Subject: Battery pack for our tower UPS range

Hello,

We sell and service 6 and 10 kVA double-conversion UPSs in small server rooms and clinics. Customers want more runtime, so we need an external battery pack: a floor-standing tower that is rolled up beside the UPS. We expect to sell 2,000 a year.

The UPS has a floating 240 V DC battery circuit. It charges for sealed lead-acid at up to 298 V and works down to 210 V. The pack must give 9 kW for five minutes. One dead battery may cost half the power, not all of it. A second pack must plug into the first for longer runtime.

Our cable ends in a genderless two-pole plug of the 75 A size. Its face is 32 x 16 mm, it engages 14.7 mm, and it takes up to 70 N to push home. The earth lead has a 6.4 mm lug. The user must be able to cut off both poles by hand, and an outside short must clear itself.

The cabinet may be 280 mm wide and 750 mm high, and 700 mm deep with everything that sticks out. Once installed, it may take 370 mm of width at floor level. Mass: 145 kg at most. One person rolls it. It must stay upright at a 10 degree tilt while being moved and, once installed, under a 250 N push at the top edge. People will lean a hand on the top.

It stands indoors at 0 to 40 C, with IP20 protection.

The batteries are changed on site by one technician with hand tools. No lift may exceed 5 kg, and no group of batteries may exceed 120 V while its terminals are handled. Nobody should be able to break the battery circuit under load by mistake.

Our builder has a general metalwork shop with machining, presses, welding and coating, and buys in mouldings, castings, extrusions, rubber, foam and cable sets.

Regards,
Product manager, power protection

The designer's answer:

## What 9 kW from 240 V asks for

At 210 V, 9 kW is 43 A. I rate the pack at 50 A. Twenty 12 V blocks make 240 V. Two strings of twenty 9 Ah blocks carry 25 A each, and a dead block stops only its own string. At 210 V they give 50 × 210 = 10.5 kW; the five minutes must be tested.

A block has about 18 milliohms, so a string has 0.36 ohm. A short draws 240 / 0.36 = 667 A a string, 1.3 kA in all. At 50 A the blocks lose 2 × 25² × 0.36 = 450 W. In five minutes that is 135 kJ, which warms 92 kg of batteries by about 2 K. No fan is needed, only vents for air and traces of gas.

## Forty blocks in a narrow tower

| Choice | Option | At the brief's limits | Result |
|---|---|---|---|
| Batteries | 20 blocks of 18 Ah, one string | one open block stops the pack | out |
| | 40 blocks of 7 Ah | 10.5 × 7/9 = 8.2 kW | out |
| | 60 blocks of 9 Ah | 138 kg, leaving 7 kg for the cabinet | out |
| | 40 blocks of 9 Ah | 92 kg | chosen |
| Access | wired packs of ten, lifted out whole | 23 kg a lift | out |
| | blocks on end, back to back, blades outward | 2.3 kg a lift | chosen |
| Tiers | two, ten blocks a side | 632 + 3 × 65 = 827 deep | out |
| | four, five a side | 655 + 171 = 826 high | out |
| | three: 7, 7 and 6 a side | 632 deep, 655 high | chosen |
| Standing | 40 mm feet inside a 280 width | 1,226 × 120 / 655 = 225 N | out |
| | feet on arms that swing out | 305 N | chosen |

## Holding the rows, and getting them out

Each bay is 470 long for 455 of blocks. Soft end pads take up the tolerance of the blocks. A central divider backs two rows, a padded bar presses each row from outside, and the lips of the shelf above hold it down through foam. A spacer fills the place of the seventh block in each top row.

The fourth block of a row has a low pull strap. It goes in last and comes out first.

A shelf carries at most 14 × 2.3 × 9.81 = 316 N. The bottom tier stands on two hat-section stiffeners that run from castor to castor.

Each row's long lead ends in a plug beside the bulkhead. With three plugs a side parted, the largest group is seven blocks: 84 V nominal, 7 × 13.6 = 95 V when full. Ten blocks would reach 136 V.

## Breaking 240 V DC safely

A two-pole 63 A, 440 V DC breaker, rated to break 6 kA, is the hand switch. Each pole of each string has a 32 A fuse, in two-pole holders beside the breaker. String wire is AWG10. The breaker trips on overload at 1.45 × 63 = 91 A, which the AWG6 to the sockets bears.

A fuse carrier must not be opened under load. A flat hatch slides through the breaker guard in front of both carriers. Its gate lies level with the breaker's handle only when that is off. Screwed on by its second hole, the hatch holds the breaker off. Its ends hide one screw of each side panel. A hatch that ended short of them would let the panels come off, and the row plugs be parted, under load.

Both sockets hang on 2 mm brackets behind the rear panel and stand 7 proud of it. Pushing a plug home bends the bracket's foot: 70 × 22 / (36 × 2² / 6) = 64 MPa.

A plug pulled under load would draw an arc, so a screwed keeper reaches behind each plug. It takes the place of the socket cover; until then it sits on the cover, under the same two screws. A tug of 100 N on the cable bends its crown: 50 × 8 / (24 × 1² / 6) = 100 MPa. It suits a plug 48 long, which is to be checked on the buyer's cable.

## A narrow cabinet on wide feet

Four swivel castors, the front pair braked, carry 31 kg each on average. If one hangs free, the pair on the other diagonal takes up to 129 / 2 = 65 kg each. That would overload castors for 50 kg, so these are rated 70 kg. Their maker has yet to confirm that rating at a height of 70 and a swing of 85 over the pedal. Turned inward, the castors' wheels stand only 64 from the middle, which tips the pack at 1,226 × 64 / 655 = 120 N.

So four arms of 8 mm plate fold under the base and swing out 90 degrees. Their feet then stand 163 from the middle. At 145 they would hold 271 N with the pack full, but only 106 × 9.81 × (145 − 11) / 655 = 213 N with a row, its bar and its side panel off. The pivots are 264 apart, so that the arms fold clear of each other. Two M6 bolts clamp each arm, and the foot is 56 beyond the outer one. With 800 N on one foot, the section through the slot sees 800 × 56 / (51 × 8² / 6) = 82 MPa.

The pack is delivered and rolled with the arms clamped out and the feet 5 above the floor. There they catch a lean at atan(5/99) = 2.9 degrees, which is to be tested; folded, they would catch nothing. With so little room under the feet, it is rolled on level floors only.

## Pieces, materials and processes

At 2,000 packs a year, large sheets are punched or laser-cut and folded. Most small pieces needed in thousands, several with tapped collars, come from progressive dies.

| Pieces | Material | Process | What it asks of the shape |
|---|---|---|---|
| Fascia, top cover, side panels (1 mm); rear panel, front wall (1.5); base (2) | steel DC01 | punch, fold, powder coat | inside radius of one thickness, corner reliefs, masked earth seats |
| Base stiffeners (2), breaker guard, fuse hatch (1.5) | steel DC01 | laser, fold where needed, powder coat | plain outlines |
| Fascia bracket (1.5) | steel DC01 | cut, fold, weld in, powder coat | tapped collars |
| Corner angles (2), row stops (1.5), socket covers, plug keepers (1) | steel DC01 | progressive die, powder coat | an edge or crown to hang on the strip |
| Bulkhead, shelves, dividers, top rails, row spacers, breaker bracket (1.5), roof rib (1) | galvanised steel DX51D | punch or laser, fold | no coating step |
| Retaining bars (1.5), socket brackets (2) | galvanised steel DX51D | progressive die | collars tapped in the die |
| Stabilisers (8) | mild steel S235 | laser, weld on M8 coupling nut, powder coat | one shape serves both hands |
| Terminal shields, liners, pull straps | PC V0 | die-cut; shields and straps folded hot | constant thickness |
| Pads; edge trim | foam; rubber EPDM | die-cut; extruded and sawn | flat blanks; constant section |

Bought: batteries, breaker and its lock-off clip, rail, fuse holders, fuses, connectors, castors, levelling feet, cable and fasteners.

## Order of assembly

1. Press in the nuts that the base stiffeners will cover. Weld and coat the base, front wall, fascia and arms. Press in the other nuts and the studs. Fit castors and arms.
2. Bolt on the front wall, then the shelves with their dividers, then the bulkhead. Its wide foot holes take up the shelves' length.
3. Wire the rear panel on the bench. Mount it, then the top rails and fascia.
4. Load the rows from the bottom up and screw on the bars.
5. Fit links, leads and shields. With the fuse carriers open, join the row plugs and compare string voltages.
6. Shut the carriers. Fit the top, the sides, the socket covers with the plug keepers on them, and the hatch. Swing the arms out and clamp them.

## Check against the brief

| Target | Verdict |
|---|---|
| 9 kW for five minutes | to be tested; 10.5 kW expected |
| One dead battery costs half | met up to 25 A; the load must be shed to that |
| Second pack | met for runtime; the chain stays rated at 50 A in all, but two breakers let an overload reach 2 × 91 = 182 A in the socket that feeds the UPS, which is rated 75 A, and in its AWG6 leads, so protection for both has still to be worked out |
| Plug, 70 N | met, 64 MPa in the bracket against a yield of about 140 |
| Earth lug | met, M6 bolt on the rear panel |
| Both poles cut off, short clears | met, 1.3 kA against 6 kA and 298 V against 440 V |
| Cabinet 280 wide, 750 high | met, 250 and 655; in a sharp turn a brake pedal swings 47 past the side |
| 700 deep | met, 632, or 650 with the brake pedals forward, which leaves 50 for the bend of the outside cables, to be checked on the buyer's |
| 370 at floor level | met once installed, 366 over the feet; missed while it is rolled, as it takes the same width then and the brief grants only 280; the buyer has yet to be asked for it |
| 145 kg | met by estimate, 125 to 129 kg; to be weighed |
| One person rolls it | to be tested; level floors only, as the feet clear them by 5; if the buyer's sites have sills, which is still to be asked, the feet must be raised for them |
| 10 degree tilt while moved | to be tested; on the castors atan(64/343) = 10.6 degrees with wheels turned inward, and past that the feet must catch it |
| 250 N once installed | sideways balance met, 1,226 × 163 / 655 = 305 N; lengthwise the castors must stay on the floor, as the feet alone, 107 from the rows' middle, would hold only 1,226 × 107 / 655 = 200 N, but the castors, 194 from it with wheels turned inward, 363 N; the base's strength round the arms' bolts is to be tested |
| Hand on the top | to be tested; a rib props the cover |
| 0 to 40 C | to be tested, with the five minutes at 0 C, where the blocks give less; about 2 K of battery heating expected |
| IP20 | to be tested; the socket covers' open ends are 11 mm high |
| One technician, 5 kg | met, 2.3 kg a block; a side panel is under 3 kg |
| 120 V | met, 95 V |
| No break under load by mistake | partly missed: the hatch, and after it the side panels, come off only with the breaker off, but once the hatch is out the breaker can be switched on again, and the row plugs rely on the instruction to keep it off; outside plugs are held by their keepers, but nothing makes the user screw these on, or open the breaker before taking them off |

Two more weak spots remain. With one side emptied, the pack tips toward the full side at about 79 × 9.81 × (163 − 28) / 655 = 160 N. So each row is refilled before the next is emptied. The pack then holds 106 × 9.81 × (163 − 11) / 655 = 241 N with a row, its bar and its side panel off. That is still short of 250 N, so nobody may lean on it during a battery change. Whether the 250 N counts then too is an open question to the buyer; if it does, the feet must stand 169 out, on bases at most 32 wide to keep within 370. On its castors it takes only 120 N sideways before it leans onto its feet, so it is rolled lengthwise and fully loaded.

Three needs hold up the release. The socket that feeds the UPS, and its leads, must be protected from the overload of two packs. The breaker must stay off until the hatch and both side panels are back. A catch that frees the handle only then has still to be worked out, and the model doesn't have it. Nor does it have the lock that the outside plugs need, which lets the breaker close only with their keepers on and frees these only when it is off; with a second pack plugged in, that pack's breaker must be off too, as it feeds the same sockets. Until the catch is there, a lock-off clip for the handle, not yet modelled either, is to come in the box, and the technician puts it on as soon as the hatch is out.

design.py (build123d, millimetres) builds the pieces and their assembly, and ends with product, the parts list, where each made piece names the folder of its shop programs. Its other words: bodies: what moves as one, the first standing still; joins: how the copies of a body hold; joints: a tree, each at 0 in the pose drawn; stops: copies that meet at the end of a range; rolls: how it runs on the floor; order: each copy with the way it comes from, and how far; show: about six seconds of the product at work; along: threaded on before the wire is fixed; yearly: how many are made in a year; spec: the ratings, loads, sizes and flows of such a product; tools: tool points with their payload; harnesses: wires and cables with their ends, holds and runs, cut to length. Part 1 of 3:

FILE: design.py
"""Tower battery pack for an online UPS: 240 V, 18 Ah, two strings of twenty 12 V blocks."""

from functools import cache
from math import copysign, cos, radians, tan

from build123d import *


# x is counted from the middle, y rearward from the front wall's face, heights (_H) from the underside of the base.
X, Y, Z = Vector(1, 0, 0), Vector(0, 1, 0), Vector(0, 0, 1)
SIDES = (-1, 1)
HAND = {-1: "left", 1: "right"}
STANDING = (Align.CENTER, Align.CENTER, Align.MIN)
HANGING = (Align.CENTER, Align.CENTER, Align.MAX)

# Cabinet
WIDTH, DEPTH, HEIGHT = 250, 590, 655
FASCIA_DEPTH = 26
GROUND = 70  # floor to the underside of the base
SKIN, FRAME, BASE = 1, 1.5, 2  # sheet thicknesses; every inside radius is one thickness
HALF = WIDTH / 2
FIT = 0.3  # room under a cover's folded edge, for the tolerance of bends and paint; its screws draw the edge in
PANEL_X = HALF - FIT
INNER = PANEL_X - SKIN
BACK = DEPTH - FASCIA_DEPTH
REAR = BACK - SKIN - FIT  # outer face of the rear panel
REAR_IN = REAR - FRAME
TOP_H = HEIGHT - GROUND
ROOF_H = TOP_H - SKIN

# Holes and forms for fasteners, by thread size
CLEAR = {3: 3.4, 4: 4.5, 5: 5.5, 6: 6.6, 8: 9}
PITCH = {3: 0.5, 4: 0.7, 5: 0.8, 6: 1, 8: 1.25}
CLINCH = {4: 5.4, 5: 6.4, 6: 8.7}
COLLAR = 1.3  # height of an extruded, tapped hole
FLUSH_HEAD, FLUSH_HEAD_H, SKIN_SINK, FRAME_SINK = 7, 1.2, 0.7, 1  # countersunk M4 with the small, undercut head for thin sheet, and the depths of its seats
BRIDGE = (18, 5, 3)  # lanced bridge for a cable tie: length, width, height
LUG = 1  # thickness of a cable lug under its nut
EARTH_WASHER, THICK_WASHER = (14, 1.5), (17, 3)  # M6: DIN 6796 conical, pulled flat, and DIN 7349
EARTH_THREAD = 6  # clinch studs, pressed into holes of their own size
CORNER = 3  # radius of blank corners that a hand or a wire meets

# Standard fasteners, by thread size
PAN_HEAD = {3: (5.6, 2.4), 4: (8, 3.1)}  # ISO 7045: diameter, height
FLANGE_HEAD = {5: (8, 5.4, 11.8), 6: (10, 6.6, 14.2)}  # DIN 6921: across flats, height, flange; its locking teeth are left off
FLANGE_NUT, THIN_NUT, COUPLING_NUT = (10, 6, 14.2), (13, 4), (13, 24)  # DIN 6923 M6, ISO 4035 M8, DIN 6334 M8
CLINCH_BODY, CLINCH_SHANK = {4: (7.9, 2), 5: (8.7, 2), 6: (11, 4)}, 0.9

# Fascia
FACET_X, FACET_Y = 75, 13  # the facets run from the flat centre back to the sides
FASCIA_SEAM, CORNER_GAP, CORNER_RELIEF = 0.8, 0.2, 7
NOTCH_X, NOTCH_Y = 106, 2.5
GRILLE_D, GRILLE_X, GRILLE_H = 4.5, 67, (42, 418)
GRILLE_COLUMNS, GRILLE_ROWS = 24, 76  # every second place is a hole
PATCH_COLUMNS, PATCH_ROWS = range(7, 16), range(5, 10)  # the plain patch in the grille
SLOT_FIELD, SLOT_W, SLOT_PITCH, SLOT_ANGLE = 41, 2.5, 5.5, 35
SLOT_GROUPS = [(404, 11), (355, 27), (198.5, 23), (69, 8)]  # height of each group's top slot, number of slots
TONGUE_X, TONGUE_Y = 50, 22  # reaches under the base
TONGUE_SCREW = (35, 15)
FASCIA_BRACKET, FASCIA_SCREW_X = (160, 18, 29), 60

# Top cover and side panels
SKIRT, COVER_LIP, SEAM = 13.5, 8, 0.5
SKIRT_STEP_Y = 15  # behind its screw the skirt is cut back by one seam
PANEL_H = TOP_H - SKIRT - SEAM
VENT_D, VENT_PITCH, VENT_COLUMNS, VENT_ROWS = 4, 6.4, 4, 71
VENT_Y, VENT_H = (22, 486.5), (150, 531)
FRONT_SCREW_Y, EDGE_SCREW_H = 9.5, (28, 350, 544)  # at the rear, the fuse hatch hides the middle one
COVER_SCREW_H = 576.5
RAIL_SCREW_Y, RAIL_SCREW_H = (155, 413), 562
BASE_SCREW_H = 12
WRAP, WRAP_SCREW_X, COVER_SCREW_X = 18, 114, 50  # the covers wrap round the rear panel
UNDERLAP, UNDERLAP_LENGTH = 8, 400  # the sides wrap under the base between the castors

# Battery block, 12 V 9 Ah, with 250-series (F2) blades 6.35 x 0.8
BLOCK_L, BLOCK_W, BLOCK_H, OVER_BLADES = 151, 65, 94, 100
BLADE_W, BLADE_T, BLADE_L, BLADE_SPAN, BLADE_INSET = 6.35, 0.8, 11, 45, 11
BLOCK_LID, BLOCK_SEAM, VALVE_COVER, BLADE_SEAL = 12, 0.5, (112, 24), 12

# Frame
TIER_PITCH, FIRST_FLOOR_H = 171, 35
ROWS = (7, 7, 6)  # blocks a side, from the bottom tier up
FLOOR_H = [FIRST_FLOOR_H + k * TIER_PITCH for k in range(len(ROWS))]
SHELF_H = [h + TIER_PITCH for h in FLOOR_H]  # each shelf roofs the tier under it
SHELF_BOLT_X, SHELF_BOLT_DROP = 36, 11  # their heads lie behind the grille
PEG_X, PEG_D, PEG_RISE, PLAY = 80, 5, 0.8, 0.3
PAD, PAD_ROOM, LINER = 3, 2, 0.5  # bar and top pads, of soft foam (about 10 kPa), are squeezed from 3 to 2
STOP_Y, BAY_L, END_PAD_T = 22, 470, 10  # softer end pads (4 kPa) take up blocks of 65 +-1: with its strap a row is 449 to 463 long
STRAPPED, STRAP_W, STRAP_RISE, STRAP_LAP, STRAP_BIGHT = 3, 20, 13, 80, 14.5  # a row's fourth block goes in last, and is drawn first by a low strap
ROW_L = max(ROWS) * BLOCK_W
END_ROOM = (BAY_L - ROW_L) / 2
ROW_Y, ROW_MID, BULKHEAD_Y = STOP_Y + END_ROOM, STOP_Y + BAY_L / 2, STOP_Y + BAY_L
BULKHEAD_BACK = BULKHEAD_Y + FRAME
SHELF_X, SHELF_RETURN, SHELF_END = 93, 10, 20
SHELF_LIP = TIER_PITCH - LINER - BLOCK_L - PAD_ROOM
TOP_PAD_W = SHELF_RETURN - 2 * FRAME
TOP_PAD_X = SHELF_X - SHELF_RETURN + TOP_PAD_W / 2
SHELF_L, SHELF_MID = BULKHEAD_Y - FRAME, (BULKHEAD_Y + FRAME) / 2
BASE_RIM, BASE_BOLT, CORNER_ANGLE = 20, (94, 12), (22, 15)
BASE_MID, BASE_RIM_L = (FRAME + REAR_IN) / 2, REAR_IN - FRAME - 6 * BASE
STIFFENER_X, STIFFENER_W, STIFFENER_L, WELD_FOOT = 53, 66, 546, 16
ROOF_RIB, DRIVER_D = (64, 440), 10
WALL_FLANGE, WALL_H, WALL_NOTCH = 18, 575, 30
WALL_SLOT, WALL_SLOT_PITCH, WALL_SLOTS, WALL_SLOT_RISE = (22, 5), 10, 23, 136
RAIL_RIM_Y = (WALL_FLANGE + FRAME, REAR - WALL_FLANGE - FRAME)
STOP_HEIGHT, STOP_RISE = 100, 70
END_PAD, END_PAD_X = (60, 80), 50
DIVIDER_FLANGE, DIVIDER_GAP, DIVIDER_TAB = (440, 22), 2, (5, 20)
DIVIDER_SLOT = (FRAME + 1, DIVIDER_TAB[1] + 1.5)
DIVIDER_SCREW_X, DIVIDER_SCREW_Y = 12, (-180, 0, 180)
BULKHEAD_FLANGE, BULKHEAD_FOOT, FOOT_BOLT_Y, FOOT_HOLE = 22, 140, 13, 7  # the wide holes take up the shelves' length
STAY_W, STAY_H, STAY_LIP, STAY_SCREW_X = 140, 554, 18, 60  # the bulkhead's head, folded back to the rear panel
RAIL_TOP, RAIL_SIDE, RAIL_TAB, RAIL_TAB_X, TOP_SCREW_H = 38, 32, (24, 28), 100, 564
BAR_X, BAR_RISE = 97, 40  # face of the retaining bars, and their middle above a floor
BAR_H = [h + BAR_RISE for h in FLOOR_H]
BAR_W, BAR_DEPTH, BAR_BRIM, BAR_L = 30, 15, 18, 502
BAR_SCREW_Y = ROW_MID - (FRAME + STOP_Y) / 2  # in the middle of the row stop's wall
BAR_CROWN = BAR_W - 4 * FRAME
BRIM_MID, BAR_TIES = 26, (-165, -55, 55, 165)

# Terminal shields, each screwed to its row's bar and to the lip of the shelf above
SHIELD_L, SHIELD_T, SHIELD_R = ROW_L + PAD_ROOM, 1, 2
SHIELD_SCREWS, SHIELD_VENTS, SHIELD_VENT_PITCH = (-200, 200), 22, 20
LIP_SCREW_DROP = SHELF_LIP / 2

# Plate castor, 50 nylon wheel, 70 high, four M6 on 48 x 48
CASTOR_X, CASTOR_INSET = 87, 40
CASTORS = [(s * CASTOR_X, y) for y in (CASTOR_INSET, BACK - CASTOR_INSET) for s in SIDES]  # the front pair is braked
CASTOR_PLATE, CASTOR_HOLES, CASTOR_HOLE_D, CASTOR_T, CASTOR_CORNER = 60, 48, 6.2, 2, 5
WHEEL_D, WHEEL_W, HUB, AXLE_D, TRAIL = 50, 20, 25, 6, 23
TREAD, TREAD_R, WHEEL_WEB, HUB_D, AXLE_HEAD = 7, 3, 8, 15, (10, 4)
RACE_D, RACE_H, RACE_TAPER, KING_PIN, RUNNING = 40, 8, 2, 8, 0.2
FORK_TOE, FORK_BROW, FORK_R, FORK_HEEL = (-11, 5, 8), 8, 7, (6, 10)  # toe: behind, before and under the axle
AXLE_Z = WHEEL_D / 2 - GROUND
PEDAL_PIVOT, PEDAL_PIN, PEDAL_EYE, PEDAL_SWING = (-33, -14.5), 5, 8, 15
PEDAL_L = 51  # from its rivet: both pedals pass each other when the forks swivel inward
PEDAL_OUTLINE = [(0, 3), (-9, -0.5), (-PEDAL_L, -3), (-PEDAL_L, -5.5), (-12, -3.5), (-8, -9), (0, -3)]  # the toe bites the wheel; turned forward, the tread stands 18 past the fascia
CASTOR_BOLTS = [(x + i * CASTOR_HOLES / 2, y + j * CASTOR_HOLES / 2) for x, y in CASTORS for i in SIDES for j in SIDES]

ARM_X, ARM_INSET, ARM_T, ARM_SLOT_R, ARM_REACH, ARM_SWING = 55, 150, 8, 52, 108, 90
ARM_SLOT_W, ARM_SLOT_SHORT = 8, 1  # wider than its bolt, the slot ends a degree short
ARM_OUTLINE, ARM_CORNER = [(-13, -13), (52, -25), (122, -13), (122, 13), (26, 65), (-13, 65)], 12
ARMS = [(s, y, fold) for y, fold in ((ARM_INSET, 1), (BACK - ARM_INSET, -1)) for s in SIDES]  # side, pivot, and the way along y that it folds
ARM_BOLTS = [(s * x, y) for s, y, _ in ARMS for x in (ARM_X, ARM_X + ARM_SLOT_R)]  # the pivot, and the clamp in the slot
ARM_H = -THICK_WASHER[1] - ARM_T  # its underside; the washers keep it clear of the side panel's edge
FOOT_THREAD, FOOT_STUD, FOOT_D, FOOT_H, FOOT_RIM, FOOT_HEX, FOOT_CONE = 8, 40, 40, 13, 5, (14, 6), (29, 16)
FOOT_LIFT = 5  # above the floor while the pack is rolled, to catch a lean

# Rear panel
REAR_VENT_X, REAR_VENT_H, REAR_VENT_PITCH = (64, 76, 88), ((40, 244), (418, 550)), 12  # below and above the breaker's guard
EARTH_BOLT_H, EARTH_STUD, BASE_STUD = 70, (40, 55), (110, 455)  # the base's stud stands beside the stack, open to a driver from above

# Two-pole modular breaker, between the two fuse holders on an EN 60715 rail 35 x 7.5
BREAKER_H = 335
POLE, BREAKER_L, SHOULDER, NOSE_L, NOSE, TERMINAL_Z, TERMINAL_MOUTH = 17.8, 85, 49.5, 45, 73.5, 30, 4
CAGE, WELL_D, WELL_DEPTH, WELL_INSET, POLE_SEAM = 13, 7, 8, 8, 0.4  # cage terminals for 35 mm2, and the wells of their screws
HANDLE_Z, HANDLE_R, HANDLE_L, HANDLE_T, HANDLE_W, HANDLE_SWING, HANDLE_PIN = 69.5, 6.5, 14, 4, 28, 70, (3, 32)
FOOT_RECESS, FOOT_HOOK, FOOT_SLOT = 35.2, 1.6, 1.2
DIN_W, DIN_DEPTH, DIN_TROUGH, DIN_T, DIN_R = 35, 7.5, 27, 1, 0.8
DIN_L, DIN_SLOT, DIN_PITCH, DIN_RECESS, DIN_SCREW_X = 175, (15, 5.3), 25, 5.5, 79
NOSE_PROUD = 11  # of the rear panel
BREAKER_Y = REAR + NOSE_PROUD - NOSE
DIN_Y = BREAKER_Y + DIN_RECESS - DIN_DEPTH
NOSE_WINDOW = (145, 46)
TERMINAL_WINDOW = (148, 110)  # in the rear panel: with the guard off, a driver reaches the terminal screws and each unit comes out
CRADLE_W, CRADLE_L, CRADLE_FOOT, CRADLE_SCREWS = 180, 44, 20, (202, 26)
GUARD, GUARD_CHEEK, GUARD_SCREWS = (168, 140), (76, 22), (120, 126)
GUARD_HOLES = [(i * GUARD_SCREWS[0] / 2, j * GUARD_SCREWS[1] / 2) for i in SIDES for j in SIDES]

# A finger-safe two-pole holder for each string, with IEC 60269 cartridges 14 x 51 in a carrier that tilts out
FUSE_D, FUSE_L, FUSE_CAP, FUSE_BODY, FUSE_EDGE = 14.3, 51, 13, 13.5, 0.5
HOLDER_POLE, HOLDER_L, HOLDER_SHOULDER, HOLDER_FRONT = 27, 107, 55, 70
HOLDER_X = POLE + RUNNING + HOLDER_POLE
CARRIER_PIVOT, CARRIER_HUB, CARRIER_R, CARRIER_W, CARRIER_PIN, CARRIER_SWING = (-17, 66), 4, 38, 50, (3, 52.5), 60
CARRIER_HEEL, CARRIER_GRIP, CARRIER_WALL = [(-4, -12), (-23, -19), (-16, -38)], [(28, 4), (32, 4), (37, 9), (34, 9)], 2.5
FUSE_TILT, FUSE_DEPTH, FUSE_FREE = 20, 19, 14  # a fuse leans in its pocket, so far behind the pivot; its upper end stands free for the fingers

# The fuse hatch slides through the guard's cheeks, and passes the breaker's handle only when that is off
HATCH, HATCH_WINDOW, HATCH_GATE, HATCH_PLAY, HATCH_CORNER = (242, 56), (32, 32), (-10.5, -0.5), 0.5, 2  # its ends hide a screw of each side panel
HATCH_SCREW_X, HATCH_LOCK = 96, 10  # screwed on by its second hole, it holds the breaker off
STANDOFF_L, STANDOFF_D = 16, 7.1
HATCH_Y = REAR_IN + STANDOFF_L

# Battery connector of two dovetailed, genderless power poles, size 75: each 16 x 48 x 16, overlap 14.7
SOCKET_X, SOCKET_H, SOCKET_PROUD = 25, 520, 7
SOCKET_W, SOCKET_L, SOCKET_T, SOCKET_LAP, CONTACT_PITCH = 32, 48, 16, 14.7, 16
SOCKET_HOLES, CONTACT_TIP, CONTACT_END = (22, 41), 4.5, 42  # behind its face
SOCKET_WALL, SOCKET_CORNER, WIRE_ENTRY, CONTACT_BLADE, CONTACT_BARREL = 1.6, 1, 10, (2.5, 7), (9, 16)
FINGER_RIB = (2.3, 1.6)  # height and width: it leaves 4.7 of each mouth open
PLUG_ROOM = 1.5  # a side, in the panel's window, which the plug's hoods enter
SOCKET_Y = REAR + SOCKET_PROUD
SOCKET_BRACKET, SOCKET_BRACKET_SCREW, SOCKET_BRACKET_T = (24, 44, 40), (22, 12), 2
CAP_W, CAP_L, CAP_RISE, CAP_TAB, CAP_SCREWS = 24, 42, 11, 14, 58  # the earthed cover keeps 8.5 from the contacts
KEEPER_L, KEEPER_RISE, KEEPER_TAB = 45, 41, 12.5  # fits over the cover; a plug 48 long ends 40.3 behind the panel

# Cable ties and edge trim
REAR_TIE_X, REAR_TIE_H = 100, (160, 240)
REAR_TIES = [(s * REAR_TIE_X, h) for s in SIDES for h in REAR_TIE_H]
FLANGE_TIE_Y, TIE_SLOTS, TIE_SLOT = 12, 8, (7, 3)
TRIM_L, TRIM_LAP, TRIM_WALL = 500, 4, 1
TIER_TIE_DROP, TOP_LEAD_RISE = 45, 97
TOP_LEAD_H = FLOOR_H[-1] + TOP_LEAD_RISE  # where a string's upper lead passes the bulkhead's flange
TERMINAL_Y = BREAKER_Y + TERMINAL_Z


# ---------------------------------------------------------------- sheet-metal features


def span(x0, x1, y0, y1, mode=Mode.ADD):
    """A rectangle between two pairs of limits."""
    with Locations(((x0 + x1) / 2, (y0 + y1) / 2)):
        Rectangle(abs(x1 - x0), abs(y1 - y0), mode=mode)


def folded(plane, path, t, radii=None):
    """The section of a folded sheet. The path follows one face; the metal lies to its left. radii: inside, one a bend."""
    near = [Vector(p) for p in path]
    ways = [(b - a).normalized() for a, b in zip(near, near[1:])]
    pairs = list(zip(ways[:1] + ways, ways + ways[-1:]))
    far = [p + Z.cross(a + b) * (t / (1 + a.dot(b))) for p, (a, b) in zip(near, pairs)]
    with BuildSketch(plane) as section:
        Polygon(*near, *reversed(far), align=None)
        for p, q, (a, b), radius in zip(near[1:-1], far[1:], pairs[1:], radii or [t] * len(near)):
            outside, inside = (p, q) if a.cross(b).Z > 0 else (q, p)
            fillet(section.vertices().sort_by_distance(inside)[0], radius)
            fillet(section.vertices().sort_by_distance(outside)[0], radius + t)
    return section.sketch


def hat(plane, width, rise, foot, t):
    """A hat section whose feet lie on the plane's x axis; width and rise are inside sizes."""
    w = width / 2
    return folded(plane, [(-w - foot, 0), (-w, 0), (-w, rise), (w, rise), (w, 0), (w + foot, 0)], t)


def flange(corner, out, up, length, height, t):
    """A square bend and its leg. corner: middle of the sharp outside edge; out: from the web to that edge; up: along the leg."""
    with BuildPart() as leg:
        with BuildSketch(Plane(corner, x_dir=out, z_dir=out.cross(up))):
            with Locations((-2 * t, 2 * t)):
                Circle(2 * t)
                Circle(t, mode=Mode.SUBTRACT)
            span(-2 * t, t, -t, 2 * t, Mode.INTERSECT)
            span(-t, 0, 2 * t, height)
        extrude(amount=length / 2, both=True)
    return leg.part


def facing(points, way):
    return Locations(*[Plane(Vector(p), z_dir=way) for p in points])


def pierce(d, points, way, t=FRAME):
    """Round holes from points on one face of the sheet; way leads into the metal."""
    with facing(points, way):
        Cylinder(d / 2, t, align=STANDING, mode=Mode.SUBTRACT)


def tap(d, points, way, t=FRAME):
    """Extruded, tapped holes; the collar stands on the far face."""
    with facing(points, way):
        Cylinder((d + t) / 2, t + COLLAR, align=STANDING)
    pierce(d, points, way, t + COLLAR)


def countersink(points, way, t, depth):
    """Seats for the flush M4 screws."""
    with facing(points, way):
        Cone(FLUSH_HEAD / 2, FLUSH_HEAD / 2 - depth, depth, align=STANDING, mode=Mode.SUBTRACT)
    pierce(FLUSH_HEAD - 2 * depth, points, way, t)


def tie_bridges(planes):
    """Lanced bridges for cable ties: each runs along its plane's x and rises from the face that the plane lies on."""
    length, width, rise = BRIDGE
    line = [(-length / 2, 0), (rise - length / 2, rise), (length / 2 - rise, rise), (length / 2, 0)]
    mitre = FRAME / 2 * tan(radians(45 / 2))
    with BuildPart(mode=Mode.PRIVATE) as strap:
        with BuildSketch(Plane.XZ):
            Polygon(*[(x - copysign(mitre, x), z - FRAME) for x, z in line], *[(x + copysign(mitre, x), z) for x, z in reversed(line)], align=None)
        extrude(amount=width / 2, both=True)
    with Locations(*planes):
        Box(length, width, FRAME, align=HANGING, mode=Mode.SUBTRACT)
        add(strap.part)


def perforate(plane, holes, d, t):
    """A field of vent holes in the sheet that lies on the plane, t thick along its normal."""
    us, vs = zip(*holes)
    left, right, low, high = min(us) - d, max(us) + d, min(vs) - d, max(vs) + d
    rim = plane * Wire.make_polygon([(left, low), (right, low), (right, high), (left, high)])
    rings = [Wire.make_circle(d / 2, Plane(plane.from_local_coords(p), z_dir=plane.z_dir)) for p in holes]
    extrude(Face(rim), t, dir=plane.z_dir, mode=Mode.SUBTRACT)
    extrude(Face(rim, rings), t, dir=plane.z_dir)


def evenly(limits, count):
    return [limits[0] + k * (limits[1] - limits[0]) / (count - 1) for k in range(count)]


# ---------------------------------------------------------------- skin


def herringbone(plane):
    """One facet's slots. The groups slant in turn, and each ends one web short of the next group's top slot."""
    w, stretch = SLOT_FIELD / 2, 1 / cos(radians(SLOT_ANGLE))
    half, step = SLOT_W / 2 * stretch, SLOT_PITCH * stretch
    with BuildSketch(plane) as slots:
        for k, (top, count) in enumerate(SLOT_GROUPS):
            rise = (-1) ** k * w * tan(radians(SLOT_ANGLE))
            if k:
                edge = top + step - half
                Polygon((-w, 0), (w, 0), (w, edge + rise), (-w, edge - rise), align=None, mode=Mode.SUBTRACT)
            with Locations(*[(0, top - n * step) for n in range(count)]):
                Polygon((-w, -rise - half), (w, rise - half), (w, rise + half), (-w, half - rise), align=None)
    return slots.sketch


def make_fascia():
    run, sweep_back = HALF - FACET_X, FASCIA_DEPTH - FACET_Y
    facet = Plane((HALF - run / 2, -FACET_Y - sweep_back / 2, 0), x_dir=(run, sweep_back, 0), z_dir=(sweep_back, -run, 0))
    right = [(FACET_X, -FASCIA_DEPTH), (HALF, -FACET_Y), (HALF, -FASCIA_SEAM)]
    outline = [(-x, y) for x, y in reversed(right)] + right
    holes = [
        (x, h)
        for row, h in enumerate(evenly(GRILLE_H, GRILLE_ROWS))
        for column, x in enumerate(evenly((-GRILLE_X, GRILLE_X), GRILLE_COLUMNS))
        if (row + column) % 2 == 0 and not (row in PATCH_ROWS and column in PATCH_COLUMNS)
    ]
    with BuildPart() as fascia:
        extrude(folded(Plane.XY.offset(CORNER_GAP), outline, SKIN), ROOF_H - 2 * CORNER_GAP, dir=Z)
        for h, inward in ((-SKIN, Z), (TOP_H, -Z)):  # end flanges fold from the centre and cover the facets' edges
            with Locations((0, -FASCIA_DEPTH, h)):
                Box(2 * (FACET_X + CORNER_RELIEF), FACET_Y, 4 * SKIN, mode=Mode.SUBTRACT)
            add(flange((0, -FASCIA_DEPTH, h), -inward, Y, 2 * (FACET_X - SKIN), FACET_Y, SKIN))
            with BuildSketch(Plane.XY.offset(h)):
                Polygon(*outline, align=None)
                span(-HALF, HALF, -FASCIA_DEPTH, 2 * SKIN - FASCIA_DEPTH, Mode.SUBTRACT)
                if h == TOP_H:
                    span(-NOTCH_X, NOTCH_X, -NOTCH_Y, 0, Mode.SUBTRACT)
                else:
                    span(-TONGUE_X, TONGUE_X, -FACET_Y, TONGUE_Y)
            extrude(amount=SKIN, dir=inward)
        pierce(CLEAR[4], [(s * TONGUE_SCREW[0], TONGUE_SCREW[1], 0) for s in SIDES], -Z, SKIN)
        slots = extrude(herringbone(facet), 2 * SKIN, both=True, mode=Mode.PRIVATE)
        add([slots, slots.mirror(Plane.YZ)], mode=Mode.SUBTRACT)
        perforate(Plane.XZ.offset(FASCIA_DEPTH - SKIN), holes, GRILLE_D, SKIN)
    return fascia.part


def make_fascia_bracket():
    """Spot-welded under the fascia's top flange and screwed from inside the cabinet."""
    length, lap, drop = FASCIA_BRACKET
    with BuildPart() as bracket:
        with BuildSketch():
            span(-length / 2, length / 2, -lap, -2 * FRAME)
        extrude(amount=-FRAME)
        add(flange((0, 0, 0), Y, -Z, length, drop, FRAME))
        tap(4, [(s * FASCIA_SCREW_X, 0, TOP_SCREW_H - ROOF_H) for s in SIDES], -Y)
    return bracket.part


def make_top_cover():
    flat, screw_z = HALF - 2 * SKIN, COVER_SCREW_H - TOP_H
    lip_y = (FRAME - SKIN) / 2  # the front lip hangs free between the fascia's bracket and the rails
    with BuildPart() as cover:
        with BuildSketch():
            span(-flat, flat, lip_y + 2 * SKIN, BACK - 2 * SKIN)
        extrude(amount=-SKIN)
        for s in SIDES:
            add(flange((s * HALF, BACK / 2, 0), X * s, -Z, BACK, SKIRT, SKIN))
            countersink([(s * HALF, FRONT_SCREW_Y, screw_z)], X * -s, SKIN, SKIN_SINK)
        with BuildSketch(Plane.YZ):
            span(SKIRT_STEP_Y, BACK, -SKIRT, SEAM - SKIRT)
        extrude(amount=HALF, both=True, mode=Mode.SUBTRACT)
        add(flange((0, lip_y, 0), -Y, -Z, 2 * (flat - SKIN), COVER_LIP, SKIN))
        add(flange((0, BACK, 0), Y, -Z, 2 * (flat - SKIN), SKIRT, SKIN))
        pierce(CLEAR[4], [(s * COVER_SCREW_X, BACK, screw_z) for s in SIDES], -Y, SKIN)
    return cover.part


@cache
def make_left_side_panel():
    vents = [
        (y + (column + row % 2 / 2) * VENT_PITCH, h)
        for y in VENT_Y
        for row, h in enumerate(evenly(VENT_H, VENT_ROWS))
        for column in range(VENT_COLUMNS)
    ]
    with BuildPart() as panel:
        with BuildSketch(Plane.YZ):
            span(0, BACK - 2 * SKIN, -SKIN - FIT, PANEL_H)
            with Locations((BACK / 2, -FIT)):  # bend relief at both ends of the underlap
                Rectangle(UNDERLAP_LENGTH + 4 * SKIN, 2 * SKIN, mode=Mode.SUBTRACT)
        extrude(amount=SKIN)
        add(flange((0, BACK, PANEL_H / 2), Y, X, PANEL_H, WRAP, SKIN))
        add(flange((0, BACK / 2, -SKIN - FIT), -Z, X, UNDERLAP_LENGTH, UNDERLAP, SKIN))
        countersink([(0, y, h) for y, h in PANEL_SCREWS], X, SKIN, SKIN_SINK)
        pierce(CLEAR[4], [(PANEL_X - WRAP_SCREW_X, BACK, h) for h in EDGE_SCREW_H], -Y, SKIN)
        perforate(Plane.YZ, vents, VENT_D, SKIN)
    return panel.part


def make_right_side_panel():
    """The left panel's opposite hand"""
    return mirror(make_left_side_panel(), Plane.YZ)


def make_rear_panel():
    """Carries the breaker, the fuse holders, both sockets and the earth bolt, and is wired on the bench"""
    low, high, flat = BASE_RIM + SEAM, TOP_H - 2 * SKIN, INNER - 2 * FRAME
    with BuildPart() as panel:
        with BuildSketch(Plane.XZ):
            span(-flat, flat, 0, high)
            with Locations((0, BREAKER_H)):
                Rectangle(*TERMINAL_WINDOW, mode=Mode.SUBTRACT)
            with Locations(*[(s * SOCKET_X, SOCKET_H) for s in SIDES]):
                Rectangle(SOCKET_T + 2 * PLUG_ROOM, SOCKET_W + 2 * PLUG_ROOM, mode=Mode.SUBTRACT)
        extrude(amount=FRAME)
        for s in SIDES:
            add(flange((s * INNER, 0, (low + high) / 2), X * s, -Y, high - low, WALL_FLANGE, FRAME))
        through = points("Pan screw M4x6", "rails rear", "stay", "breaker bracket", "socket brackets")
        pierce(CLEAR[4], [(x, 0, h) for x, _, h in through], -Y)
        tap(4, REAR_TAPS, -Y)
        pierce(CLEAR[5], [(s * BASE_BOLT[0], 0, BASE_BOLT[1]) for s in SIDES], -Y)
        pierce(CLINCH[6], [(0, 0, EARTH_BOLT_H)], -Y)
        pierce(EARTH_THREAD, [(EARTH_STUD[0], 0, EARTH_STUD[1])], -Y)
        pierce(STANDOFF_D, [(HATCH_SCREW_X, 0, BREAKER_H)], -Y)
        tie_bridges([Plane((x, -FRAME, h), x_dir=Z, z_dir=-Y) for x, h in REAR_TIES])
        for s in SIDES:
            for first, last in REAR_VENT_H:
                perforate(Plane.XZ, [(s * x, h) for x in REAR_VENT_X for h in range(first, last + 1, REAR_VENT_PITCH)], VENT_D, FRAME)
    return panel.part


# ---------------------------------------------------------------- frame


def make_base():
    """A pan with four upturned rims"""
    flat = INNER - 2 * BASE
    with BuildPart() as base:
        with BuildSketch():
            span(-flat, flat, FRAME + 2 * BASE, REAR_IN - 2 * BASE)
        extrude(amount=BASE)
        for s in SIDES:
            add(flange((s * INNER, BASE_MID, 0), X * s, Z, BASE_RIM_L, BASE_RIM, BASE))
            pierce(CLINCH[4], [(s * INNER, RAIL_SCREW_Y[0], BASE_SCREW_H)], X * -s, BASE)
        for y, out in ((FRAME, -Y), (REAR_IN, Y)):
            add(flange((0, y, 0), out, Z, 2 * flat, BASE_RIM, BASE))
            pierce(CLINCH[5], [(s * BASE_BOLT[0], y, BASE_BOLT[1]) for s in SIDES], -out, BASE)
        pierce(CLINCH[6], CASTOR_BOLTS + ARM_BOLTS, Z, BASE)
        pierce(EARTH_THREAD, [BASE_STUD], Z, BASE)
        tap(4, [(s * TONGUE_SCREW[0], TONGUE_SCREW[1]) for s in SIDES], Z, BASE)
    return base.part


def make_corner_angle():
    """Spot-welded into a corner of the base, it ties two rims together over a castor"""
    leg, height = CORNER_ANGLE
    with BuildPart() as angle:
        extrude(folded(Plane.XY, [(0, leg), (0, 0), (leg, 0)], BASE), height, dir=-Z)
    return angle.part


def make_base_stiffener():
    """Spot-welded into the base from castor to castor; the bottom row and the bulkhead stand on it"""
    crown = FIRST_FLOOR_H - 2 * BASE
    with BuildPart() as stiffener:
        extrude(hat(Plane.XZ, STIFFENER_W - 2 * BASE, crown, WELD_FOOT, BASE), STIFFENER_L / 2, both=True)
        pierce(CLINCH[5], [(0, BULKHEAD_Y + FOOT_BOLT_Y - BASE_MID, crown)], Z, BASE)
    return stiffener.part


def make_front_wall():
    flat = INNER - 2 * FRAME
    edges = [BASE_RIM + SEAM, *[h + s * WALL_NOTCH / 2 for h in BAR_H for s in SIDES], WALL_H]  # the flanges are notched for the bars
    with BuildPart() as wall:
        with BuildSketch(Plane.XZ):
            span(-flat, flat, 0, WALL_H)
        extrude(amount=-FRAME)
        for s in SIDES:
            for low, high in zip(edges[::2], edges[1::2]):
                add(flange((s * INNER, 0, (low + high) / 2), X * s, Y, high - low, WALL_FLANGE, FRAME))
            with BuildSketch(Plane.YZ.offset(s * INNER)):  # ear for the top cover's screw
                span(2 * FRAME, WALL_FLANGE, WALL_H, TOP_H - 2 * SKIN)
            extrude(amount=-s * FRAME)
            pierce(CLINCH[4], [(s * INNER, FRONT_SCREW_Y, h) for h in (*EDGE_SCREW_H, COVER_SCREW_H)], X * -s)
        pierce(CLEAR[5], points("Flange bolt M5x10", "front wall", "shelf 1", "shelf 2", "shelf 3"), Y)
        pierce(PEG_D + PLAY, [(s * PEG_X, 0, h - SHELF_BOLT_DROP) for h in SHELF_H for s in SIDES], Y)
        pierce(CLEAR[4], [(s * x, 0, TOP_SCREW_H) for x in (RAIL_TAB_X, FASCIA_SCREW_X) for s in SIDES], Y)
        with BuildSketch(Plane.XZ):
            with Locations(*[(0, h + WALL_SLOT_RISE) for h in FLOOR_H]), GridLocations(WALL_SLOT_PITCH, 0, WALL_SLOTS, 1):
                SlotOverall(*WALL_SLOT, rotation=90)
        extrude(amount=-FRAME, mode=Mode.SUBTRACT)
    return wall.part


def make_row_stop():
    """Spot-welded to the front wall: ends both rows of a tier and takes their bars' screws"""
    with BuildPart() as stop:
        extrude(hat(Plane.XY, 2 * (BAR_X - FRAME), STOP_Y - 2 * FRAME, WELD_FOOT, FRAME), STOP_HEIGHT / 2, both=True)
        fillet(stop.edges().filter_by(Axis.Y).group_by(Axis.Y)[0], CORNER)
        with BuildSketch(Plane.XZ):
            Rectangle(*DIVIDER_SLOT)
        extrude(amount=-STOP_Y, mode=Mode.SUBTRACT)
        for s in SIDES:
            tap(4, [(s * BAR_X, ROW_MID - BAR_SCREW_Y - FRAME, BAR_RISE - STOP_RISE)], X * -s)
    return stop.part


def make_bulkhead():
    """Carries the shelves' rear ends and stays the stack against the rear panel; the leads pass on both sides of it"""
    flat, low, top, reach = BAR_X - 2 * FRAME, FIRST_FLOOR_H + 2 * FRAME, STAY_H - 2 * FRAME, REAR_IN - BULKHEAD_Y
    with BuildPart() as wall:
        with BuildSketch(Plane.XZ):
            span(-flat, flat, FIRST_FLOOR_H, top)
            with Locations((0, FIRST_FLOOR_H + FRAME)):  # bend relief at both ends of the foot
                Rectangle(BULKHEAD_FOOT + 4 * FRAME, 2 * FRAME, mode=Mode.SUBTRACT)
            with Locations(*[(0, h + STOP_RISE) for h in FLOOR_H]):
                Rectangle(*DIVIDER_SLOT, mode=Mode.SUBTRACT)
        extrude(amount=-FRAME)
        add(flange((0, 0, FIRST_FLOOR_H), -Z, Y, BULKHEAD_FOOT, BULKHEAD_FLANGE, FRAME))
        pierce(FOOT_HOLE, [(s * STIFFENER_X, FOOT_BOLT_Y, FIRST_FLOOR_H) for s in SIDES], Z)
        add(flange((0, 0, STAY_H), Z, Y, STAY_W, reach - 2 * FRAME, FRAME))
        add(flange((0, reach, STAY_H - FRAME), Y, Z, STAY_W, STAY_LIP + FRAME, FRAME))
        tap(4, [(s * STAY_SCREW_X, reach, TOP_SCREW_H) for s in SIDES], -Y)
        for s in SIDES:
            add(flange((s * BAR_X, 0, (low + top) / 2), X * s, Y, top - low, BULKHEAD_FLANGE, FRAME))
            tap(4, [(s * BAR_X, ROW_MID + BAR_SCREW_Y - BULKHEAD_Y, h) for h in BAR_H], X * -s)
        for d, x in ((CLEAR[5], SHELF_BOLT_X), (PEG_D + PLAY, PEG_X)):
            pierce(d, [(s * x, 0, h - SHELF_BOLT_DROP) for h in SHELF_H for s in SIDES], Y)
        pierce(DRIVER_D, [(s * DIN_SCREW_X, 0, BREAKER_H) for s in SIDES], Y)  # room for the tips of the DIN rail's screws
        with BuildSketch(Plane.YZ):  # pairs of slots for the ties of the tier links and the upper leads
            with Locations(*[(FLANGE_TIE_Y, h - TIER_TIE_DROP) for h in FLOOR_H[1:]]), GridLocations(TIE_SLOTS, 0, 2, 1):
                SlotOverall(*TIE_SLOT, rotation=90)
            with Locations((FLANGE_TIE_Y, TOP_LEAD_H)), GridLocations(0, TIE_SLOTS, 1, 2):
                SlotOverall(*TIE_SLOT)
        extrude(amount=BAR_X, both=True, mode=Mode.SUBTRACT)
    return wall.part


def make_row_spacer():
    """Spot-welded to the bulkhead: stands in for the seventh block of a top row"""
    with BuildPart() as spacer:
        extrude(hat(Plane((0, 0, 0), x_dir=Z, z_dir=X), END_PAD[1] + 2 * FRAME, BLOCK_W - FRAME, WELD_FOOT, FRAME), END_PAD[0] / 2, both=True)
    return spacer.part


def make_shelf():
    """Its turned-in side lips are the rails that hold down the rows beneath"""
    lip = [(SHELF_X - SHELF_RETURN, -SHELF_LIP), (SHELF_X, -SHELF_LIP), (SHELF_X, 0)]
    deck = 2 * (SHELF_X - 2 * FRAME)  # the end flanges run out to the lips, and take their load
    with BuildPart() as shelf:
        extrude(folded(Plane.XZ, lip + [(-x, z) for x, z in reversed(lip)], FRAME), SHELF_L / 2 - 2 * FRAME, both=True)
        for s in SIDES:
            add(flange((0, s * SHELF_L / 2, 0), Y * s, -Z, deck, SHELF_END, FRAME))
            pierce(CLINCH[5], [(i * SHELF_BOLT_X, s * SHELF_L / 2, -SHELF_BOLT_DROP) for i in SIDES], Y * -s)
            pegs = [(i * PEG_X, s * (SHELF_L / 2 - FRAME), -SHELF_BOLT_DROP) for i in SIDES]  # half-sheared, they locate it in the walls
            with facing(pegs, Y * s):
                Cylinder(PEG_D / 2, FRAME + PEG_RISE, align=STANDING)
            pierce(PEG_D, pegs, Y * s, PEG_RISE)
            pierce(CLINCH[4], [(s * SHELF_X, ROW_MID - SHELF_MID + y, -LIP_SCREW_DROP) for y in SHIELD_SCREWS], X * -s)
        countersink([(DIVIDER_SCREW_X, ROW_MID - SHELF_MID + y) for y in DIVIDER_SCREW_Y], -Z, FRAME, FRAME_SINK)
    return shelf.part


def make_divider():
    """Back stop of two rows, and the web that stiffens the shelf above them"""
    floor, length = FRAME - TIER_PITCH, BULKHEAD_Y - STOP_Y - 2 * DIVIDER_GAP
    with BuildPart() as divider:
        with BuildSketch(Plane.YZ):
            span(-length / 2, length / 2, floor + DIVIDER_GAP, -2 * FRAME)
            with Locations((0, floor + STOP_RISE)):
                Rectangle(length + 2 * DIVIDER_TAB[0], DIVIDER_TAB[1])
        extrude(amount=FRAME / 2, both=True)
        tips = divider.edges().filter_by(Axis.X).group_by(Axis.Y)
        chamfer(tips[0] + tips[-1], FRAME)
        add(flange((-FRAME / 2, 0, 0), Z, X, *DIVIDER_FLANGE, FRAME))
        pierce(CLINCH[4], [(DIVIDER_SCREW_X, y) for y in DIVIDER_SCREW_Y], -Z)
    return divider.part


def make_roof_rib():
    """Spot-welded to the top shelf, it props the top cover under a leaning hand; a driver reaches the divider's screws through it"""
    width, length = ROOF_RIB
    crown = ROOF_H - FIT - SKIN - SHELF_H[-1]
    with BuildPart() as rib:
        extrude(hat(Plane.XZ, width, crown, WELD_FOOT, SKIN), length / 2, both=True)
        pierce(DRIVER_D, [(DIVIDER_SCREW_X, y, crown) for y in DIVIDER_SCREW_Y], Z, SKIN)
    return rib.part


def make_left_top_rail():
    """Ties the front wall to the rear panel and takes the side panel's upper screws"""
    tab_x = INNER - RAIL_TAB_X
    with BuildPart() as rail:
        with BuildSketch():
            span(2 * FRAME, RAIL_TOP, 3 * FRAME, REAR_IN - 2 * FRAME)
        extrude(amount=-FRAME)
        add(flange((0, sum(RAIL_RIM_Y) / 2, 0), -X, -Z, RAIL_RIM_Y[1] - RAIL_RIM_Y[0], RAIL_SIDE, FRAME))
        pierce(CLINCH[4], [(0, y, RAIL_SCREW_H - ROOF_H) for y in RAIL_SCREW_Y], X)
        for y, out in ((FRAME, -Y), (REAR_IN, Y)):
            add(flange((tab_x, y, 0), out, -Z, *RAIL_TAB, FRAME))
            tap(4, [(tab_x, y, TOP_SCREW_H - ROOF_H)], -out)
    return rail.part


def make_right_top_rail():
    return mirror(make_left_top_rail(), Plane.YZ)


# ---------------------------------------------------------------- battery rows


def make_battery():
    """Sealed lead-acid block; plus is the blade at +y."""
    root = BLOCK_L / 2 - BLADE_INSET
    with BuildPart() as battery:
        with BuildSketch():
            RectangleRounded(BLOCK_L, BLOCK_W, CORNER)
        extrude(amount=BLOCK_H)
        with BuildSketch(Plane.XY.offset(BLOCK_H - BLOCK_LID)):  # seam of the lid
            Rectangle(BLOCK_L + BLOCK_SEAM, BLOCK_W + BLOCK_SEAM)
            RectangleRounded(BLOCK_L - 2 * BLOCK_SEAM, BLOCK_W - 2 * BLOCK_SEAM, CORNER - BLOCK_SEAM, mode=Mode.SUBTRACT)
        extrude(amount=BLOCK_SEAM, mode=Mode.SUBTRACT)
        with BuildSketch(Plane.XY.offset(BLOCK_H)):
            RectangleRounded(*VALVE_COVER, CORNER)  # the cover of the six valves lies sunk, so a bar can't shut it
            with Locations(*[(root, s * BLADE_SPAN / 2) for s in SIDES]):  # epoxy seals of the blades
                Rectangle(BLADE_SEAL, BLADE_SEAL)
        extrude(amount=-BLOCK_SEAM, mode=Mode.SUBTRACT)
        for s in SIDES:
            blade = folded(Plane.XZ.offset(s * BLADE_SPAN / 2), [(root, BLOCK_H - BLOCK_SEAM), (root, OVER_BLADES), (root - BLADE_L, OVER_BLADES)], BLADE_T)
            extrude(blade, BLADE_W / 2, both=True)
    return battery.part


def make_retaining_bar():
    """A stamped hat section: its crown presses the row, its upper brim forms a trough for the long lead."""
    w, brim = BAR_W / 2, BAR_DEPTH - FRAME
    with BuildPart() as bar:
        section = folded(Plane.YZ, [(-w - BAR_BRIM, brim), (-w, brim), (-w, 0), (w, 0), (w, brim), (w + BAR_BRIM, brim)], FRAME)
        extrude(section, ROW_L / 2, both=True)
        fillet(bar.edges().filter_by(Axis.Z).group_by(Axis.Z)[-1], CORNER)
        with BuildSketch():  # the crown runs on as a tongue at each end
            RectangleRounded(BAR_L, BAR_CROWN, CORNER)
        extrude(amount=FRAME)
        pierce(CLEAR[4], [(s * BAR_SCREW_Y, 0) for s in SIDES], Z)
        tap(4, [(x, -BRIM_MID, BAR_DEPTH) for x in SHIELD_SCREWS], -Z)
        tie_bridges([Plane((x, BRIM_MID, brim), x_dir=X, z_dir=-Z) for x in BAR_TIES])
    return bar.part


def cut_sheet(length, width, t, corner=2):
    """A flat blank with round corners."""
    with BuildPart() as blank:
        with BuildSketch():
            RectangleRounded(length, width, corner)
        extrude(amount=t)
    return blank.part


def make_liner():
    return cut_sheet(SHELF_X - FRAME, ROW_L, LINER)


def make_bar_pad():
    return cut_sheet(ROW_L, BAR_CROWN, PAD)


def make_top_pad():
    return cut_sheet(ROW_L - 2 * PAD, TOP_PAD_W, PAD)


def make_end_pad():
    return cut_sheet(*END_PAD, END_PAD_T)


def make_pull_strap():
    """Self-adhesive film on both sides of a block, whose face lies at z = 0; two fingers hook into its bight."""
    w = BLOCK_W / 2
    with BuildPart() as strap:
        extrude(folded(Plane.XZ, [(-w, -STRAP_LAP), (-w, STRAP_BIGHT), (w, STRAP_BIGHT), (w, -STRAP_LAP)], LINER, [CORNER] * 2), STRAP_W / 2, both=True)
        fillet(strap.edges().filter_by(Axis.X).group_by(Axis.Z)[0], CORNER)
    return strap.part


def make_terminal_shield():
    """Covers a row's blades from the side and from above; gas leaves by the holes in its roof. The bar's middle lies at y = 0."""
    shelf, lip = TIER_PITCH - BAR_RISE, SHELF_X - BAR_X - BAR_DEPTH
    roof = shelf - SHELF_LIP
    with BuildPart() as shield:
        section = folded(Plane.YZ, [(-BAR_W / 2 - BAR_BRIM, 0), (roof, 0), (roof, lip), (shelf - SHIELD_T, lip)], SHIELD_T, [SHIELD_R] * 2)
        extrude(section, SHIELD_L / 2, both=True)
        ends = shield.edges().filter_by(Axis.Z).group_by(Axis.Y)
        fillet(ends[0] + ends[-1], CORNER)
        pierce(CLEAR[4], [(x, -BRIM_MID) for x in SHIELD_SCREWS] + [(x, shelf - LIP_SCREW_DROP, lip) for x in SHIELD_SCREWS], Z, SHIELD_T)
        with BuildSketch(Plane((0, roof, lip / 2), x_dir=X, z_dir=Y)), GridLocations(SHIELD_VENT_PITCH, 0, SHIELD_VENTS, 1):
            Circle(VENT_D / 2)
        extrude(amount=SHIELD_T, mode=Mode.SUBTRACT)
    return shield.part


def make_edge_trim():
    """A rubber channel on the bulkhead's flange, where the leads pass it; the sheet's edge lies at y = 0."""
    w = FRAME / 2 + TRIM_WALL
    with BuildPart() as trim:
        with BuildSketch() as section:
            span(-w, w, -TRIM_LAP, TRIM_WALL)
            fillet(section.vertices().group_by(Axis.Y)[-1], TRIM_WALL)
            span(-FRAME / 2, FRAME / 2, -TRIM_LAP, 0, Mode.SUBTRACT)
        extrude(amount=TRIM_L / 2, both=True)
    return trim.part


# ---------------------------------------------------------------- breaker, fuses and sockets


def make_breaker_bracket():
    with BuildPart() as bracket:
        extrude(hat(Plane.XY.rotated((0, 0, 180)), CRADLE_W, REAR_IN - DIN_Y, CRADLE_FOOT, FRAME), CRADLE_L / 2, both=True)
        tap(4, [(i * CRADLE_SCREWS[0] / 2, 0, j * CRADLE_SCREWS[1] / 2) for i in SIDES for j in SIDES], -Y)
        tap(4, [(s * DIN_SCREW_X, DIN_Y - REAR_IN, 0) for s in SIDES], -Y)
        with BuildSketch(Plane.YZ), Locations((TERMINAL_Y - REAR_IN, 0)), GridLocations(TIE_SLOTS, 0, 2, 1):  # for the ties of the risers
            SlotOverall(*TIE_SLOT, rotation=90)
        extrude(amount=CRADLE_W, both=True, mode=Mode.SUBTRACT)
    return bracket.part


def make_breaker_guard():
    """Covers the terminals of breaker and fuse holders. Its cheeks keep knocks off the handle and guide the fuse hatch."""
    with BuildPart() as guard:
        with BuildSketch():
            RectangleRounded(GUARD[0] - 4 * FRAME, GUARD[1], CORNER)
            Rectangle(*NOSE_WINDOW, mode=Mode.SUBTRACT)
        extrude(amount=FRAME)
        pierce(CLEAR[4], GUARD_HOLES, Z)
        for s in SIDES:
            add(flange((s * GUARD[0] / 2, 0, 0), X * s, Z, *GUARD_CHEEK, FRAME))
        fillet(guard.edges().filter_by(Axis.X).group_by(Axis.Z)[-1], CORNER)
        with BuildSketch(Plane.YZ), Locations((0, HATCH_Y - REAR + FRAME / 2)):
            Rectangle(HATCH[1] + 2 * HATCH_PLAY, FRAME + 2 * HATCH_PLAY)
        extrude(amount=GUARD[0], both=True, mode=Mode.SUBTRACT)
    return guard.part


def make_fuse_hatch():
    """Holds both fuse carriers shut. The handle works in its window; the gate that leads out of the window lies level with the handle when off."""
    with BuildPart() as hatch:
        with BuildSketch() as outline:
            Rectangle(*HATCH)
            Rectangle(*HATCH_WINDOW, mode=Mode.SUBTRACT)
            span(0, HATCH[0], *HATCH_GATE, Mode.SUBTRACT)
            fillet(outline.vertices(), HATCH_CORNER)
        extrude(amount=FRAME)
        pierce(CLEAR[4], [(x - HATCH_SCREW_X, 0) for x in (0, HATCH_LOCK)], Z)
    return hatch.part


def make_din_rail():
    """EN 60715 top-hat rail 35 x 7.5."""
    w, trough, lip = DIN_W / 2, DIN_TROUGH / 2, DIN_DEPTH - DIN_T
    with BuildPart() as rail:
        extrude(folded(Plane.YZ, [(-w, lip), (-trough, lip), (-trough, 0), (trough, 0), (trough, lip), (w, lip)], DIN_T, [DIN_R] * 4), DIN_L / 2, both=True)
        with BuildSketch(), GridLocations(DIN_PITCH, 0, DIN_L // DIN_PITCH, 1):
            SlotOverall(*DIN_SLOT)
        extrude(amount=DIN_T, mode=Mode.SUBTRACT)
    return rail.part


def modular_case(pole, length, shoulder, front):
    """A two-pole case with a DIN foot, whose hook and catch reach behind the rail's lips."""
    with BuildPart() as case:
        with BuildSketch(Plane.YZ):
            span(-length / 2, length / 2, 0, shoulder)
            span(-NOSE_L / 2, NOSE_L / 2, shoulder, front)
            span(FOOT_HOOK - FOOT_RECESS / 2, FOOT_RECESS / 2 - FOOT_HOOK, 0, DIN_RECESS, Mode.SUBTRACT)
            span(-FOOT_RECESS / 2, FOOT_RECESS / 2, DIN_RECESS - FOOT_SLOT, DIN_RECESS, Mode.SUBTRACT)
        extrude(amount=pole, both=True)
        with Locations((0, 0, front)):  # seam between the poles
            Box(POLE_SEAM, NOSE_L, POLE_SEAM, align=HANGING, mode=Mode.SUBTRACT)
        with Locations((0, 0, TERMINAL_Z)), GridLocations(pole, length, 2, 2):
            Box(CAGE, 2 * TERMINAL_MOUTH, CAGE, mode=Mode.SUBTRACT)
        recess = cross_recess(5, -WELL_DEPTH)
        with Locations((0, 0, shoulder)), GridLocations(pole, length - 2 * WELL_INSET, 2, 2):
            Hole(WELL_D / 2, WELL_DEPTH)
            add(recess, mode=Mode.SUBTRACT)
    return case.part


def make_breaker():
    blank = modular_case(POLE, BREAKER_L, SHOULDER, NOSE)
    with BuildPart() as case:
        add(blank)
        with BuildSketch(Plane.YZ):  # the handle's pocket, whose flanks stop it
            with Locations((0, HANDLE_Z)):
                Circle(HANDLE_R + RUNNING)
                for s in SIDES:
                    Rectangle(HANDLE_T, HANDLE_L, rotation=s * HANDLE_SWING / 2, align=(Align.CENTER, Align.MIN))
        extrude(amount=HANDLE_W / 2 + RUNNING, both=True, mode=Mode.SUBTRACT)
        with Locations((0, 0, HANDLE_Z)):
            Cylinder((HANDLE_PIN[0] + RUNNING) / 2, HANDLE_PIN[1] + 2 * RUNNING, rotation=(0, 90, 0), mode=Mode.SUBTRACT)
    return case.part

def make_breaker_handle():
    """Common handle of both poles, down: off."""
    with BuildPart() as handle:
        with BuildSketch(Plane.YZ):
            Circle(HANDLE_R)
            RectangleRounded(HANDLE_T, HANDLE_L, HANDLE_T / 4, rotation=HANDLE_SWING / 2, align=(Align.CENTER, Align.MIN))
        extrude(amount=HANDLE_W / 2, both=True)
        Cylinder(HANDLE_PIN[0] / 2, HANDLE_PIN[1], rotation=(0, 90, 0))
    return handle.part


def carrier_section(play=0):
    """The fuse carrier seen along its pivot, which lies at the origin. Its round back keeps the case shut to fingers as it tilts."""
    with BuildSketch(Plane.YZ) as section:
        Polygon((CARRIER_R, CARRIER_HUB), (-CARRIER_HUB, CARRIER_HUB), *CARRIER_HEEL, (CARRIER_R, -CARRIER_R), align=None)
        if play:
            offset(amount=play, kind=Kind.INTERSECTION)
        else:
            fillet(section.vertices().sort_by_distance((0, 0, 0))[0], CARRIER_HUB)
        Circle(CARRIER_R + play, mode=Mode.INTERSECT)
    return section.sketch


def fuse_seat(x):
    """A fuse's middle in its carrier; z leads out of the pocket."""
    return Rot(FUSE_TILT, 0, 0) * Pos(x, 0, -FUSE_DEPTH) * Rot(-90, 0, 0)


def make_fuse_holder():
    """Its sprung contacts lie deep in the case, and both ends of a fuse leave them before it can be touched."""
    blank, room = modular_case(HOLDER_POLE, HOLDER_L, HOLDER_SHOULDER, HOLDER_FRONT), Pos(0, *CARRIER_PIVOT) * carrier_section(RUNNING)
    with BuildPart() as case:
        add(blank)
        extrude(room, CARRIER_W / 2 + RUNNING, both=True, mode=Mode.SUBTRACT)
        with Locations((0, *CARRIER_PIVOT)):
            Cylinder((CARRIER_PIN[0] + RUNNING) / 2, CARRIER_PIN[1] + 2 * RUNNING, rotation=(0, 90, 0), mode=Mode.SUBTRACT)
    return case.part


def make_fuse_carrier():
    """A string's service break, common to both poles. The fuses drop loosely into its pockets."""
    with BuildPart() as carrier:
        extrude(carrier_section(), CARRIER_W / 2, both=True)
        with BuildSketch(Plane.YZ):  # room for the fingers, behind the front wall
            with Locations(Rot(0, 0, FUSE_TILT)):
                span(FUSE_L / 2 - FUSE_FREE, FUSE_L, -FUSE_L, 0)
            span(0, FUSE_L, -FUSE_L, CARRIER_HUB - CARRIER_WALL, Mode.INTERSECT)
        extrude(amount=CARRIER_W, both=True, mode=Mode.SUBTRACT)
        with Locations(*[fuse_seat(s * HOLDER_POLE / 2) for s in SIDES]):
            Cylinder((FUSE_D + PLAY) / 2, FUSE_L, mode=Mode.SUBTRACT)
        with BuildSketch(Plane.YZ):
            Polygon(*CARRIER_GRIP, align=None)
        extrude(amount=CARRIER_W / 2, both=True)
        Cylinder(CARRIER_PIN[0] / 2, CARRIER_PIN[1], rotation=(0, 90, 0))
    return carrier.part


def make_string_fuse():
    with BuildPart() as fuse:
        Cylinder(FUSE_BODY / 2, FUSE_L - 2 * FUSE_CAP)
        with Locations(*[(0, 0, s * (FUSE_L - FUSE_CAP) / 2) for s in SIDES]):
            Cylinder(FUSE_D / 2, FUSE_CAP)
        rims = fuse.edges().filter_by(GeomType.CIRCLE).sort_by(Axis.Z)
        fillet([rims[0], rims[-1]], FUSE_EDGE)
    return fuse.part
